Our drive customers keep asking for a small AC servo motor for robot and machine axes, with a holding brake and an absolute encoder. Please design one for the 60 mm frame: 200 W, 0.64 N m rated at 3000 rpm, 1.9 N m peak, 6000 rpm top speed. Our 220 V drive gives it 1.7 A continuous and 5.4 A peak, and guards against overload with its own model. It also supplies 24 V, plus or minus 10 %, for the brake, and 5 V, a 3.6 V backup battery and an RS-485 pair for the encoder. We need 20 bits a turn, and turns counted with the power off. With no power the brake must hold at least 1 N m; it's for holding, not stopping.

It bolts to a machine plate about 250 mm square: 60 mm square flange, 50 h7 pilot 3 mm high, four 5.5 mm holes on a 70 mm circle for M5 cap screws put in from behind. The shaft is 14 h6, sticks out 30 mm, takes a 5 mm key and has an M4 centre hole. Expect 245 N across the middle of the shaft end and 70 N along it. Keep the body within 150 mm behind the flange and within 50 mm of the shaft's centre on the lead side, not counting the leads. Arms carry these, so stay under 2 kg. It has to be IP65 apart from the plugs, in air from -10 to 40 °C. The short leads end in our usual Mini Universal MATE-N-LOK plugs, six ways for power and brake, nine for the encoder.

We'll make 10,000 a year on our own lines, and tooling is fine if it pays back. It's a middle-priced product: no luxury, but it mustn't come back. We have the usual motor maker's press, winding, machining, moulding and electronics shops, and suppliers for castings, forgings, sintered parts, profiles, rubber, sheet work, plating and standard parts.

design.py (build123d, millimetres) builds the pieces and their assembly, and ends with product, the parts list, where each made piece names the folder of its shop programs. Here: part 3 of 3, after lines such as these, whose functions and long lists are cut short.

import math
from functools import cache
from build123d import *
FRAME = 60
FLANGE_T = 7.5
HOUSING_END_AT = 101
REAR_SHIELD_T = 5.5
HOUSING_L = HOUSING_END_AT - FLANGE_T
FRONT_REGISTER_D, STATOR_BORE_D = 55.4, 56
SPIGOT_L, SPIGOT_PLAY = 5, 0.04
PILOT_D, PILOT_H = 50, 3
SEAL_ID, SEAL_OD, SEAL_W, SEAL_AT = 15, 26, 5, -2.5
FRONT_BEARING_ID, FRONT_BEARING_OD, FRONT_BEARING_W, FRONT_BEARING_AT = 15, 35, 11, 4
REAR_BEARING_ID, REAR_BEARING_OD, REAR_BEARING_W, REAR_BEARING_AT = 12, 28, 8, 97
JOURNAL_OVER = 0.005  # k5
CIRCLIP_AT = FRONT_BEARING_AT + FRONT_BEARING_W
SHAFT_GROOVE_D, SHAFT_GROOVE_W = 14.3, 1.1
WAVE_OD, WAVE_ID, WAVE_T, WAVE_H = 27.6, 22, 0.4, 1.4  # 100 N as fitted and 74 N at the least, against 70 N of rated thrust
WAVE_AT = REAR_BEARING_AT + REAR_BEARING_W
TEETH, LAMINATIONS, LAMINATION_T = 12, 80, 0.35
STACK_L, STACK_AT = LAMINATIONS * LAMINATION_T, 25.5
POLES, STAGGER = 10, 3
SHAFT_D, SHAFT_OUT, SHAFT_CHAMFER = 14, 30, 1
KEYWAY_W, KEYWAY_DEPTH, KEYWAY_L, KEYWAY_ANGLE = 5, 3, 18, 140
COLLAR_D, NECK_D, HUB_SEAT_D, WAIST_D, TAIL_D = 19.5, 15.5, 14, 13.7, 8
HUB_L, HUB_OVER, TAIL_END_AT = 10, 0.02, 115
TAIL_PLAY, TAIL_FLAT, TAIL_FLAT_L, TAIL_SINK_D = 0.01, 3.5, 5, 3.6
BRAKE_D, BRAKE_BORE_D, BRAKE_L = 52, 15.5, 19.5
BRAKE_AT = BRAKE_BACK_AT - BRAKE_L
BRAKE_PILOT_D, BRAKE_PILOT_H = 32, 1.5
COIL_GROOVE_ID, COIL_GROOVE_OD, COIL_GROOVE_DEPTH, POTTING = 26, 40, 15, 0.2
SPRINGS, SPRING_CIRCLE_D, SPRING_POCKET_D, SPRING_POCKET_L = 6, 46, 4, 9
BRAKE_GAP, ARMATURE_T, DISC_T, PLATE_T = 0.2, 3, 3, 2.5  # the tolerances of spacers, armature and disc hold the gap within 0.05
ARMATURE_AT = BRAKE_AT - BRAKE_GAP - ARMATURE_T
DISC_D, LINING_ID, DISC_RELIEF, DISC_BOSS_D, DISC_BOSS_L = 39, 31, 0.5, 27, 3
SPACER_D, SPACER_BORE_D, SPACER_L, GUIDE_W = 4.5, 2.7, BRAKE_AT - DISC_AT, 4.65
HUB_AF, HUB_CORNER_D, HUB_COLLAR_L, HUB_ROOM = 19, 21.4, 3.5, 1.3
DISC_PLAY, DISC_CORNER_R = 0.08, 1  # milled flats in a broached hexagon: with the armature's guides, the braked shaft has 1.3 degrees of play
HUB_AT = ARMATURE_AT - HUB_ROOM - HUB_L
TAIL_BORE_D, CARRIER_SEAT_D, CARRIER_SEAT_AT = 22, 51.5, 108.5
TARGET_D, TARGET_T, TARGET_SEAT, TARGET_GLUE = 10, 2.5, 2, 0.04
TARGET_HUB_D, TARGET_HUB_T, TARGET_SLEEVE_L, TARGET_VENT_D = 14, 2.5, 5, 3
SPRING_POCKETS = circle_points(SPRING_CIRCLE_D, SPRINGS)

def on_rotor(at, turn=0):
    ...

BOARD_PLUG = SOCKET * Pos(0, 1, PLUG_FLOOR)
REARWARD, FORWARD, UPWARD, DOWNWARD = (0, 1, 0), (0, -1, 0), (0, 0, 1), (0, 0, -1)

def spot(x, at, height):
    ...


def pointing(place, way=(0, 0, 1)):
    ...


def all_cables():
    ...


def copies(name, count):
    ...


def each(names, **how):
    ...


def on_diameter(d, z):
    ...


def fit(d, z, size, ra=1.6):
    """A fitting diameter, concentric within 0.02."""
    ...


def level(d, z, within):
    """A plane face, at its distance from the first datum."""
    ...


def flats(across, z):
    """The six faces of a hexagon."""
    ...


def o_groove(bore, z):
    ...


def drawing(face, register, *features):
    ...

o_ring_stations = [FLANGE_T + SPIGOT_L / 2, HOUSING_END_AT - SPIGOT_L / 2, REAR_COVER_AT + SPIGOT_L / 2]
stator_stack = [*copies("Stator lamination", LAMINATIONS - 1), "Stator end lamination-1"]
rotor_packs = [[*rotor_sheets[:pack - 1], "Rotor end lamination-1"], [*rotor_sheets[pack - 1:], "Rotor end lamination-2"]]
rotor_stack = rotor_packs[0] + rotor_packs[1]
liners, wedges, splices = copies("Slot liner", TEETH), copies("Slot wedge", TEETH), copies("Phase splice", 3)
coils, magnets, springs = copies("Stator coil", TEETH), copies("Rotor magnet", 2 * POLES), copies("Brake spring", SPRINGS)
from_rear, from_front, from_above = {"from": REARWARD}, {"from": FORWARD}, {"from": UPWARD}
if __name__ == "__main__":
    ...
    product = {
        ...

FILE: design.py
        "joins": [
            *[[sheet, "Housing-1", "press"] for sheet in stator_stack],  # dropped into the housing at 170 C and shrunk in
            *[[a, b, "press"] for sheets in (stator_stack, *rotor_packs) for a, b in zip(sheets, sheets[1:])],  # interlocked in the die
            ["Stator dowel-1", "Housing-1", "press"],
            *[[a, b, "glue"] for others in (coils, wedges) for a, b in zip(liners, others)],  # by the dip varnish
            *[[name, insulator, "tie"] for name in coils for insulator in copies("Stator insulator", 2)],  # wound on, then varnished
            *[[name, "Stator ring board-1", "solder"] for name in coils],
            *[[name, "Shaft-1", "press"] for name in (*rotor_stack, *copies("Balance plate", 2), "Hub key-1", "Brake hub-1",
                                                      "Front bearing inner ring-1", "Rear bearing inner ring-1")],
            *[[name, rotor_stack[LAMINATIONS // 4 + k // POLES * LAMINATIONS // 2], "glue"] for k, name in enumerate(magnets)],
            *[["Magnet band-1", name, "glue"] for name in magnets],
            ["Circlip-1", "Front shield-1", "snap"],
            ["Shaft circlip-1", "Shaft-1", "snap"],
            ["Shaft seal-1", "Front shield-1", "press"],
            ["Brake coil-1", "Brake bobbin-1", "tie"],
            *[[name, "Brake body-1", "glue"] for name in ("Brake bobbin-1", "Brake socket-1")],  # potted
            ["Brake core tape-1", "Housing-1", "glue"],
            *[[name, "Cable seal-1", "glue"] for name in splices],  # bedded in silicone, against vibration
            ["Encoder magnet-1", "Encoder hub-1", "glue"],
            ["Encoder socket-1", "Encoder board-1", "solder"],
            *[[f"{name} plug-1", f"{name} socket-1", "press"] for name in ("Encoder", "Brake")],  # held by their latches
        ],

        "joints": [
            {"name": "shaft", "type": "hinge", "on": "frame", "moves": "rotor", "at": spot(0, 0, 0), "axis": FORWARD, "after": {"brake": BRAKE_GAP}},
            {"name": "brake", "type": "slide", "on": "frame", "moves": "armature", "at": spot(0, ARMATURE_AT, 0), "axis": REARWARD, "range": [0, BRAKE_GAP]},
        ],
        "stops": [
            {"joint": "brake", "at": 0, "between": ["Brake armature-1", "Friction disc-1"]},
            {"joint": "brake", "at": BRAKE_GAP, "between": ["Brake armature-1", "Brake body-1"]},
        ],
        "springs": [{"copy": name, "from": ["armature", spot(-x, BRAKE_AT - BRAKE_GAP, y)], "to": ["frame", spot(-x, BRAKE_AT + SPRING_POCKET_L, y)]}
                    for name, (x, y) in zip(springs, SPRING_POCKETS)],
        # 280 turns a phase, 2.5 ohm cold. With hot magnets they give 0.67 N m at 1.7 A (0.65 at the shaft) and 1.9 N m at the shaft at 5.4 A.
        # At 0.64 N m and 3000 rpm, 48 W leave through flange and housing: copper 30, brake coil 7, seal and bearings 6, iron 5.
        # Bolted to a 250 mm plate in air of 40 C, the housing reaches about 85 C and the winding 105 to 120 C; its insulation is class F.
        # The brake: 109 N of springs on two faces at 17.6 mm, friction 0.35, hold 1.3 N m. Hot and at 21.6 V, the coil pulls 150 N across 0.25 mm.
        "drives": [{"joint": "shaft", "by": ["Stator lamination-40", "Rotor lamination-40"], "rated": 0.64, "peak": 1.9, "speed": 6000 * 6, "brake": True}],
        # Supply rails, all from the separate servo drive, which also holds the fuses, the overload model and the stop circuit:
        #   U, V, W: 220 V AC, 1.7 A rated, 5.4 A peak; power plug 1 to 3, 0.5 mm2 cores, three splices, ring board, twelve coils in star.
        #   Earth: power plug 4, to the lug and its own screw on the housing.
        #   Brake: 24 V DC, 0.38 A, from the drive's brake relay and suppressor; power plug 5 and 6, brake plug and socket, brake coil.
        #   Encoder: 5 V, 0.1 A, and a 3.6 V battery; signal plug, encoder lead, board plug. Angle and temperature return on the RS-485 pair.
        #   Ways 1 to 7 of both its plugs: 5 V red, 0 V black, RS-485 A blue and B white, battery plus brown and minus orange, shield grey.
        "cables": all_cables(),
        # Laminations are listed singly; they leave the die as interlocked packs.
        # The motor is built on its shaft, which stands in the nest and takes the force of every press along the axis; none passes through the balls.
        "order": [
            {"put": ["Shaft-1"]},
            *[{"group": name, "steps": [{"put": sheets[:1]}, *each(sheets[1:], **from_rear, travel=2)]}
              for name, sheets in zip(("stator pack", "front rotor pack", "rear rotor pack"), (stator_stack, *rotor_packs))],
            # The press tool holds each pack by its nubs, and sets their stagger.
            *each(["Balance plate-1", "@front rotor pack", "@rear rotor pack"], **from_rear, travel=95),
            *[{"put": [name], "from": pointing(on_rotor(0, STAGGER * (k // POLES) + 360 * k / POLES), (1, 0, 0)), "travel": 10} for k, name in enumerate(magnets)],
            {"put": ["Balance plate-2"], **from_rear, "travel": 65},
            {"put": ["Magnet band-1"], "in_place": "wound"},
            {"put": ["Hub key-1"], "from": pointing(on_rotor(0), (1, 0, 0)), "travel": 15},
            {"put": ["Brake hub-1"], **from_rear, "travel": 55},
            {"group": "front end", "steps": [
                {"put": ["Front shield-1"]},
                {"put": ["Front bearing outer ring-1", "Front bearing inner ring-1"], **from_rear, "travel": 20},
                {"put": ["Circlip-1"], **from_rear, "travel": 10},
                {"put": ["O-ring-1"], **from_rear, "travel": 15},
            ]},
            # For this press alone the shaft stands on its rear bearing's shoulder; a sleeve through the seal's bore pushes the inner ring.
            {"put": ["@front end"], **from_front, "travel": 55},
            {"put": ["Shaft circlip-1"], **from_front, "travel": 40},
            {"group": "stator", "steps": [
                {"put": ["Stator insulator-1"]},
                *each(["@stator pack", "Stator insulator-2"], **from_rear, travel=10),
                {"put": liners, **from_rear, "travel": 40},
                {"put": coils, "in_place": "wound"},
                {"put": wedges, **from_rear, "travel": 40},
                # The three phase tails are soldered to the board on the bench; a comb holds the coil ends under its holes.
                {"put": ["Stator ring board-1"], **from_rear, "travel": 10},
            ]},
            {"group": "wound housing", "steps": [
                {"put": ["Housing-1"]},
                {"put": ["Stator dowel-1"], **from_above, "travel": 15},
                {"put": ["@stator"], **from_rear, "travel": 90},  # its notch runs along the dowel
                # The tails are drawn up through the window and crimped to the power lead, whose brake cores go on to the second window.
                *each(["Earth lug-1", "Earth lock washer-1", "Earth screw-1", "Cable seal-1", "Power lead ferrule-1"], **from_above, travel=15),
                {"put": splices, **from_above, "travel": 15},
                {"put": ["Brake core tape-1"], **from_rear, "travel": 40},
            ]},
            {"put": ["@wound housing"], **from_rear, "travel": 115},  # lowered over the rotor on a guide, so that the magnets cannot strike the bore
            {"put": copies("Front shield screw", 4), **from_front, "travel": 15},
            {"group": "brake winding", "steps": [{"put": ["Brake bobbin-1"]}, {"put": ["Brake coil-1"], "in_place": "wound"}]},
            {"group": "brake", "steps": [
                {"put": ["Brake body-1"]},
                {"put": ["@brake winding"], **from_front, "travel": 15},
                {"put": ["Brake socket-1"], **from_front, "travel": 15},  # on the coil's ends, down the open slot
                {"put": springs, **from_front, "travel": 15},
                {"put": ["Brake armature-1"], **from_front, "travel": 10},
                {"put": copies("Brake spacer", 3), **from_front, "travel": 10},
                *each(["Friction disc-1", "Brake plate-1"], **from_front, travel=10),  # a mandrel centres the disc until the springs hold it
                {"put": copies("Brake plate screw, thread lock", 3), **from_front, "travel": 20},
            ]},
            # The brake slides on by hand, on two guide studs in its mounting holes, while the shaft is turned until the hub finds the disc.
            {"put": ["@brake"], **from_rear, "travel": 50},
            {"put": ["Rear bearing outer ring-1", "Rear bearing inner ring-1"], **from_rear, "travel": 25},  # pressed on its inner ring; the nest bears the shaft's tip
            {"group": "rear end", "steps": [
                {"put": ["Rear shield-1"]},
                {"put": ["Wave washer-1"], **from_front, "travel": 15},
                {"put": ["O-ring-2"], **from_front, "travel": 10},
            ]},
            {"put": ["@rear end"], **from_rear, "travel": 25},  # slides over the studs and the bearing's outer ring
            {"put": copies("Rear shield screw", 4), **from_rear, "travel": 20},
            {"put": copies("Brake mounting screw, thread lock", 3), **from_rear, "travel": 25},
            {"put": ["Shaft seal-1"], **from_front, "travel": 35},
            {"group": "encoder rotor", "steps": [{"put": ["Encoder hub-1"]}, {"put": ["Encoder magnet-1"], **from_rear, "travel": 10}]},
            {"put": ["@encoder rotor"], **from_rear, "travel": 15},
            {"put": ["Encoder hub screw, thread lock-1"], "from": pointing(on_rotor(0), (1, 0, 0)), "travel": 15},
            *each(["O-ring-3", "Magnetic screen-1", "Encoder carrier-1"], **from_rear, travel=15),
            {"put": copies("Carrier washer", 3), **from_rear, "travel": 10},
            {"put": copies("Carrier screw", 3), **from_rear, "travel": 20},
            {"group": "encoder board", "steps": [{"put": ["Encoder board-1"]}, {"put": ["Encoder socket-1"], **from_rear, "travel": 10}]},
            {"put": ["@encoder board"], **from_rear, "travel": 10},
            {"put": copies("Board screw", 3), **from_rear, "travel": 15},
            # The encoder lead is drawn out through the cover up to its ferrule, and plugged in while the cover is still off.
            {"put": ["Encoder plug-1"], "from": pointing(BOARD_PLUG, (0, 1, 0)), "travel": 25},
            {"group": "cover", "steps": [{"put": ["Rear cover-1"]}, {"put": ["Encoder lead ferrule-1"], **from_front, "travel": 25}]},
            {"put": ["@cover"], **from_rear, "travel": 25},
            {"put": copies("Rear cover screw", 4), **from_rear, "travel": 45},
            *each(["Outlet seal-1", "Encoder outlet-1"], **from_above, travel=15),
            {"put": copies("Outlet screw", 4), **from_above, "travel": 20},
            *each(["Blind seal-1", "Brake plug-1"], **from_above, travel=15),
            {"put": copies("Lead cover", 2), **from_above, "travel": 15},
            {"put": copies("Lead cover screw", 8), **from_above, "travel": 20},
            {"put": ["Power plug-1", "Signal plug-1"], **from_above, "travel": 20},  # crimped onto the leads' cores
            # On the test stand, with the brake released, the encoder is calibrated; then direct current locks the rotor, and that angle is stored as its zero.
        ],
        "show": [
            {"move": {"brake": BRAKE_GAP}, "seconds": 0.4},
            {"move": {"shaft": 90}, "seconds": 0.8},
            {"move": {"shaft": -90}, "seconds": 1},
            {"move": {"shaft": 1080}, "seconds": 3, "steady": True},
            {"move": {"brake": 0}, "seconds": 0.4},
        ],
        "stands": False,
        "mounted": ["Front shield-1"],
        "part_of": "machine axis with its servo drive",
        # The levels of shaft, shields and housing hold the wave washer's room within 0.19, and the encoder's gap within 0.4.
        "tolerances": {
            "Shaft": drawing(on_diameter(COLLAR_D - 2, CIRCLIP_AT), on_diameter(FRONT_BEARING_ID + JOURNAL_OVER, CIRCLIP_AT - 5),
                             fit(SHAFT_D, -SHAFT_OUT / 2, "h6", 0.4), fit(FRONT_BEARING_ID + JOURNAL_OVER, CIRCLIP_AT - 5, "js5", 0.4),
                             fit(REAR_BEARING_ID + JOURNAL_OVER, WAVE_AT - 4, "js5", 0.4), fit(HUB_SEAT_D + HUB_OVER, HUB_AT + 5, "js5", 0.8),
                             fit(TAIL_D - TAIL_PLAY, TAIL_END_AT - 3, "h6", 0.8), level(WAIST_D - 0.8, REAR_BEARING_AT, 0.04),
                             level(TAIL_D - 3, TAIL_END_AT, 0.05), level(SHAFT_GROOVE_D + 0.3, FRONT_BEARING_AT - SHAFT_GROOVE_W, 0.05),
                             {"at": [(SHAFT_D - KEYWAY_DEPTH) / 2, 0, KEYWAY_L - SHAFT_OUT], "size": "JS9"}),  # the keyway's width
            "Brake hub": drawing(on_diameter(HUB_AF - 2, 0), on_diameter(HUB_SEAT_D, HUB_L / 2), fit(HUB_SEAT_D, HUB_L / 2, "JS6", 0.8),
                                 *flats(HUB_AF, HUB_L - 3)),
            "Friction disc": drawing(on_diameter(DISC_D - 4, 0), on_diameter(HUB_AF + DISC_PLAY, 0), level(DISC_D - 4, DISC_T, 0.02),
                                     *flats(HUB_AF + DISC_PLAY, 0)),
            "Brake armature": drawing(on_diameter(LINING_ID, 0), on_diameter(BRAKE_BORE_D, 1), level(LINING_ID, ARMATURE_T, 0.01)),
            "Brake spacer": drawing(on_diameter(SPACER_D - 1, 0), on_diameter(SPACER_D, 1), level(SPACER_D - 1, SPACER_L, 0.01),
                                    {"at": on_diameter(SPACER_D, 1), "size": "h9"}),
            "Brake body": drawing(on_diameter(COIL_GROOVE_OD - 2, BRAKE_L), on_diameter(BRAKE_PILOT_D, BRAKE_L - 1),
                                  fit(BRAKE_PILOT_D, BRAKE_L - 1, "H8"), level(COIL_GROOVE_ID - 4, 0, 0.05)),
            "Encoder hub": drawing(on_diameter(TAIL_D - 2, 0), on_diameter(TAIL_D, -2), fit(TAIL_D, -2, "H7", 0.8),
                                   fit(TARGET_D + TARGET_GLUE, TARGET_HUB_T + 1, "H8"), level(TARGET_D - 3, TARGET_HUB_T, 0.05)),
            "Front shield": drawing(on_diameter(FRAME - 4, 0), on_diameter(PILOT_D, -PILOT_H / 2),
                                    fit(PILOT_D, -PILOT_H / 2, "h7"), fit(FRONT_BEARING_OD, CIRCLIP_AT - 5, "H7", 0.8), fit(SEAL_OD, 0, "H8"),
                                    fit(FRONT_REGISTER_D - SPIGOT_PLAY, FLANGE_T + 1, "js7"), o_groove(FRONT_REGISTER_D, o_ring_stations[0]),
                                    level(FRAME - 2, FLANGE_T, 0.03), level(FRONT_BEARING_OD - 2, FRONT_BEARING_AT, 0.03)),
            "Housing": drawing(on_diameter(FRAME - 2, 0), on_diameter(FRONT_REGISTER_D, SPIGOT_L),
                               fit(FRONT_REGISTER_D, SPIGOT_L, "H7"), fit(STATOR_BORE_D, STACK_AT, "JS6"), level(FRAME - 2, HOUSING_L, 0.04)),
            "Rear shield": drawing(on_diameter(FRAME - 2, 0), on_diameter(STATOR_BORE_D - SPIGOT_PLAY, -1),
                                   fit(STATOR_BORE_D - SPIGOT_PLAY, -1, "js7"), fit(STATOR_BORE_D - SPIGOT_PLAY, REAR_SHIELD_T + 1, "js7"),
                                   *[o_groove(STATOR_BORE_D, at - HOUSING_END_AT) for at in o_ring_stations[1:]],
                                   fit(REAR_BEARING_OD, 0, "H7", 0.8), fit(BRAKE_PILOT_D - SPIGOT_PLAY, -SPIGOT_L - 0.6, "js7"),
                                   fit(CARRIER_SEAT_D, REAR_SHIELD_T + SPIGOT_L - 1, "H8"),
                                   level(WAVE_OD - 2, WAVE_AT + WAVE_H - HOUSING_END_AT, 0.03),
                                   level(REAR_BEARING_OD, CARRIER_SEAT_AT - HOUSING_END_AT, 0.05)),
            "Rear cover": drawing(on_diameter(FRAME - 2, 0), on_diameter(STATOR_BORE_D, SPIGOT_L / 2), fit(STATOR_BORE_D, SPIGOT_L / 2, "H8")),
        },
        "spec": {
            "grams": 1500,
            "volts": 220,
            "watts": 200,
            "ip": 65,  # the motor, without its two plugs
            "rpm": 6000,
            "celsius": [-10, 40],
            "mates": [["Front shield-1", "PCD 70"], ["Shaft-1", "M4"]],
            "loads": [
                {"on": "Shaft-1", "newtons": 245, "way": DOWNWARD, "at": spot(0, -SHAFT_OUT / 2, 0)},
                {"on": "Shaft-1", "newtons": 70, "way": REARWARD, "at": spot(0, -SHAFT_OUT, 0)},
                {"joint": "shaft", "newton_metres": 1.9},
            ],
        },
    }
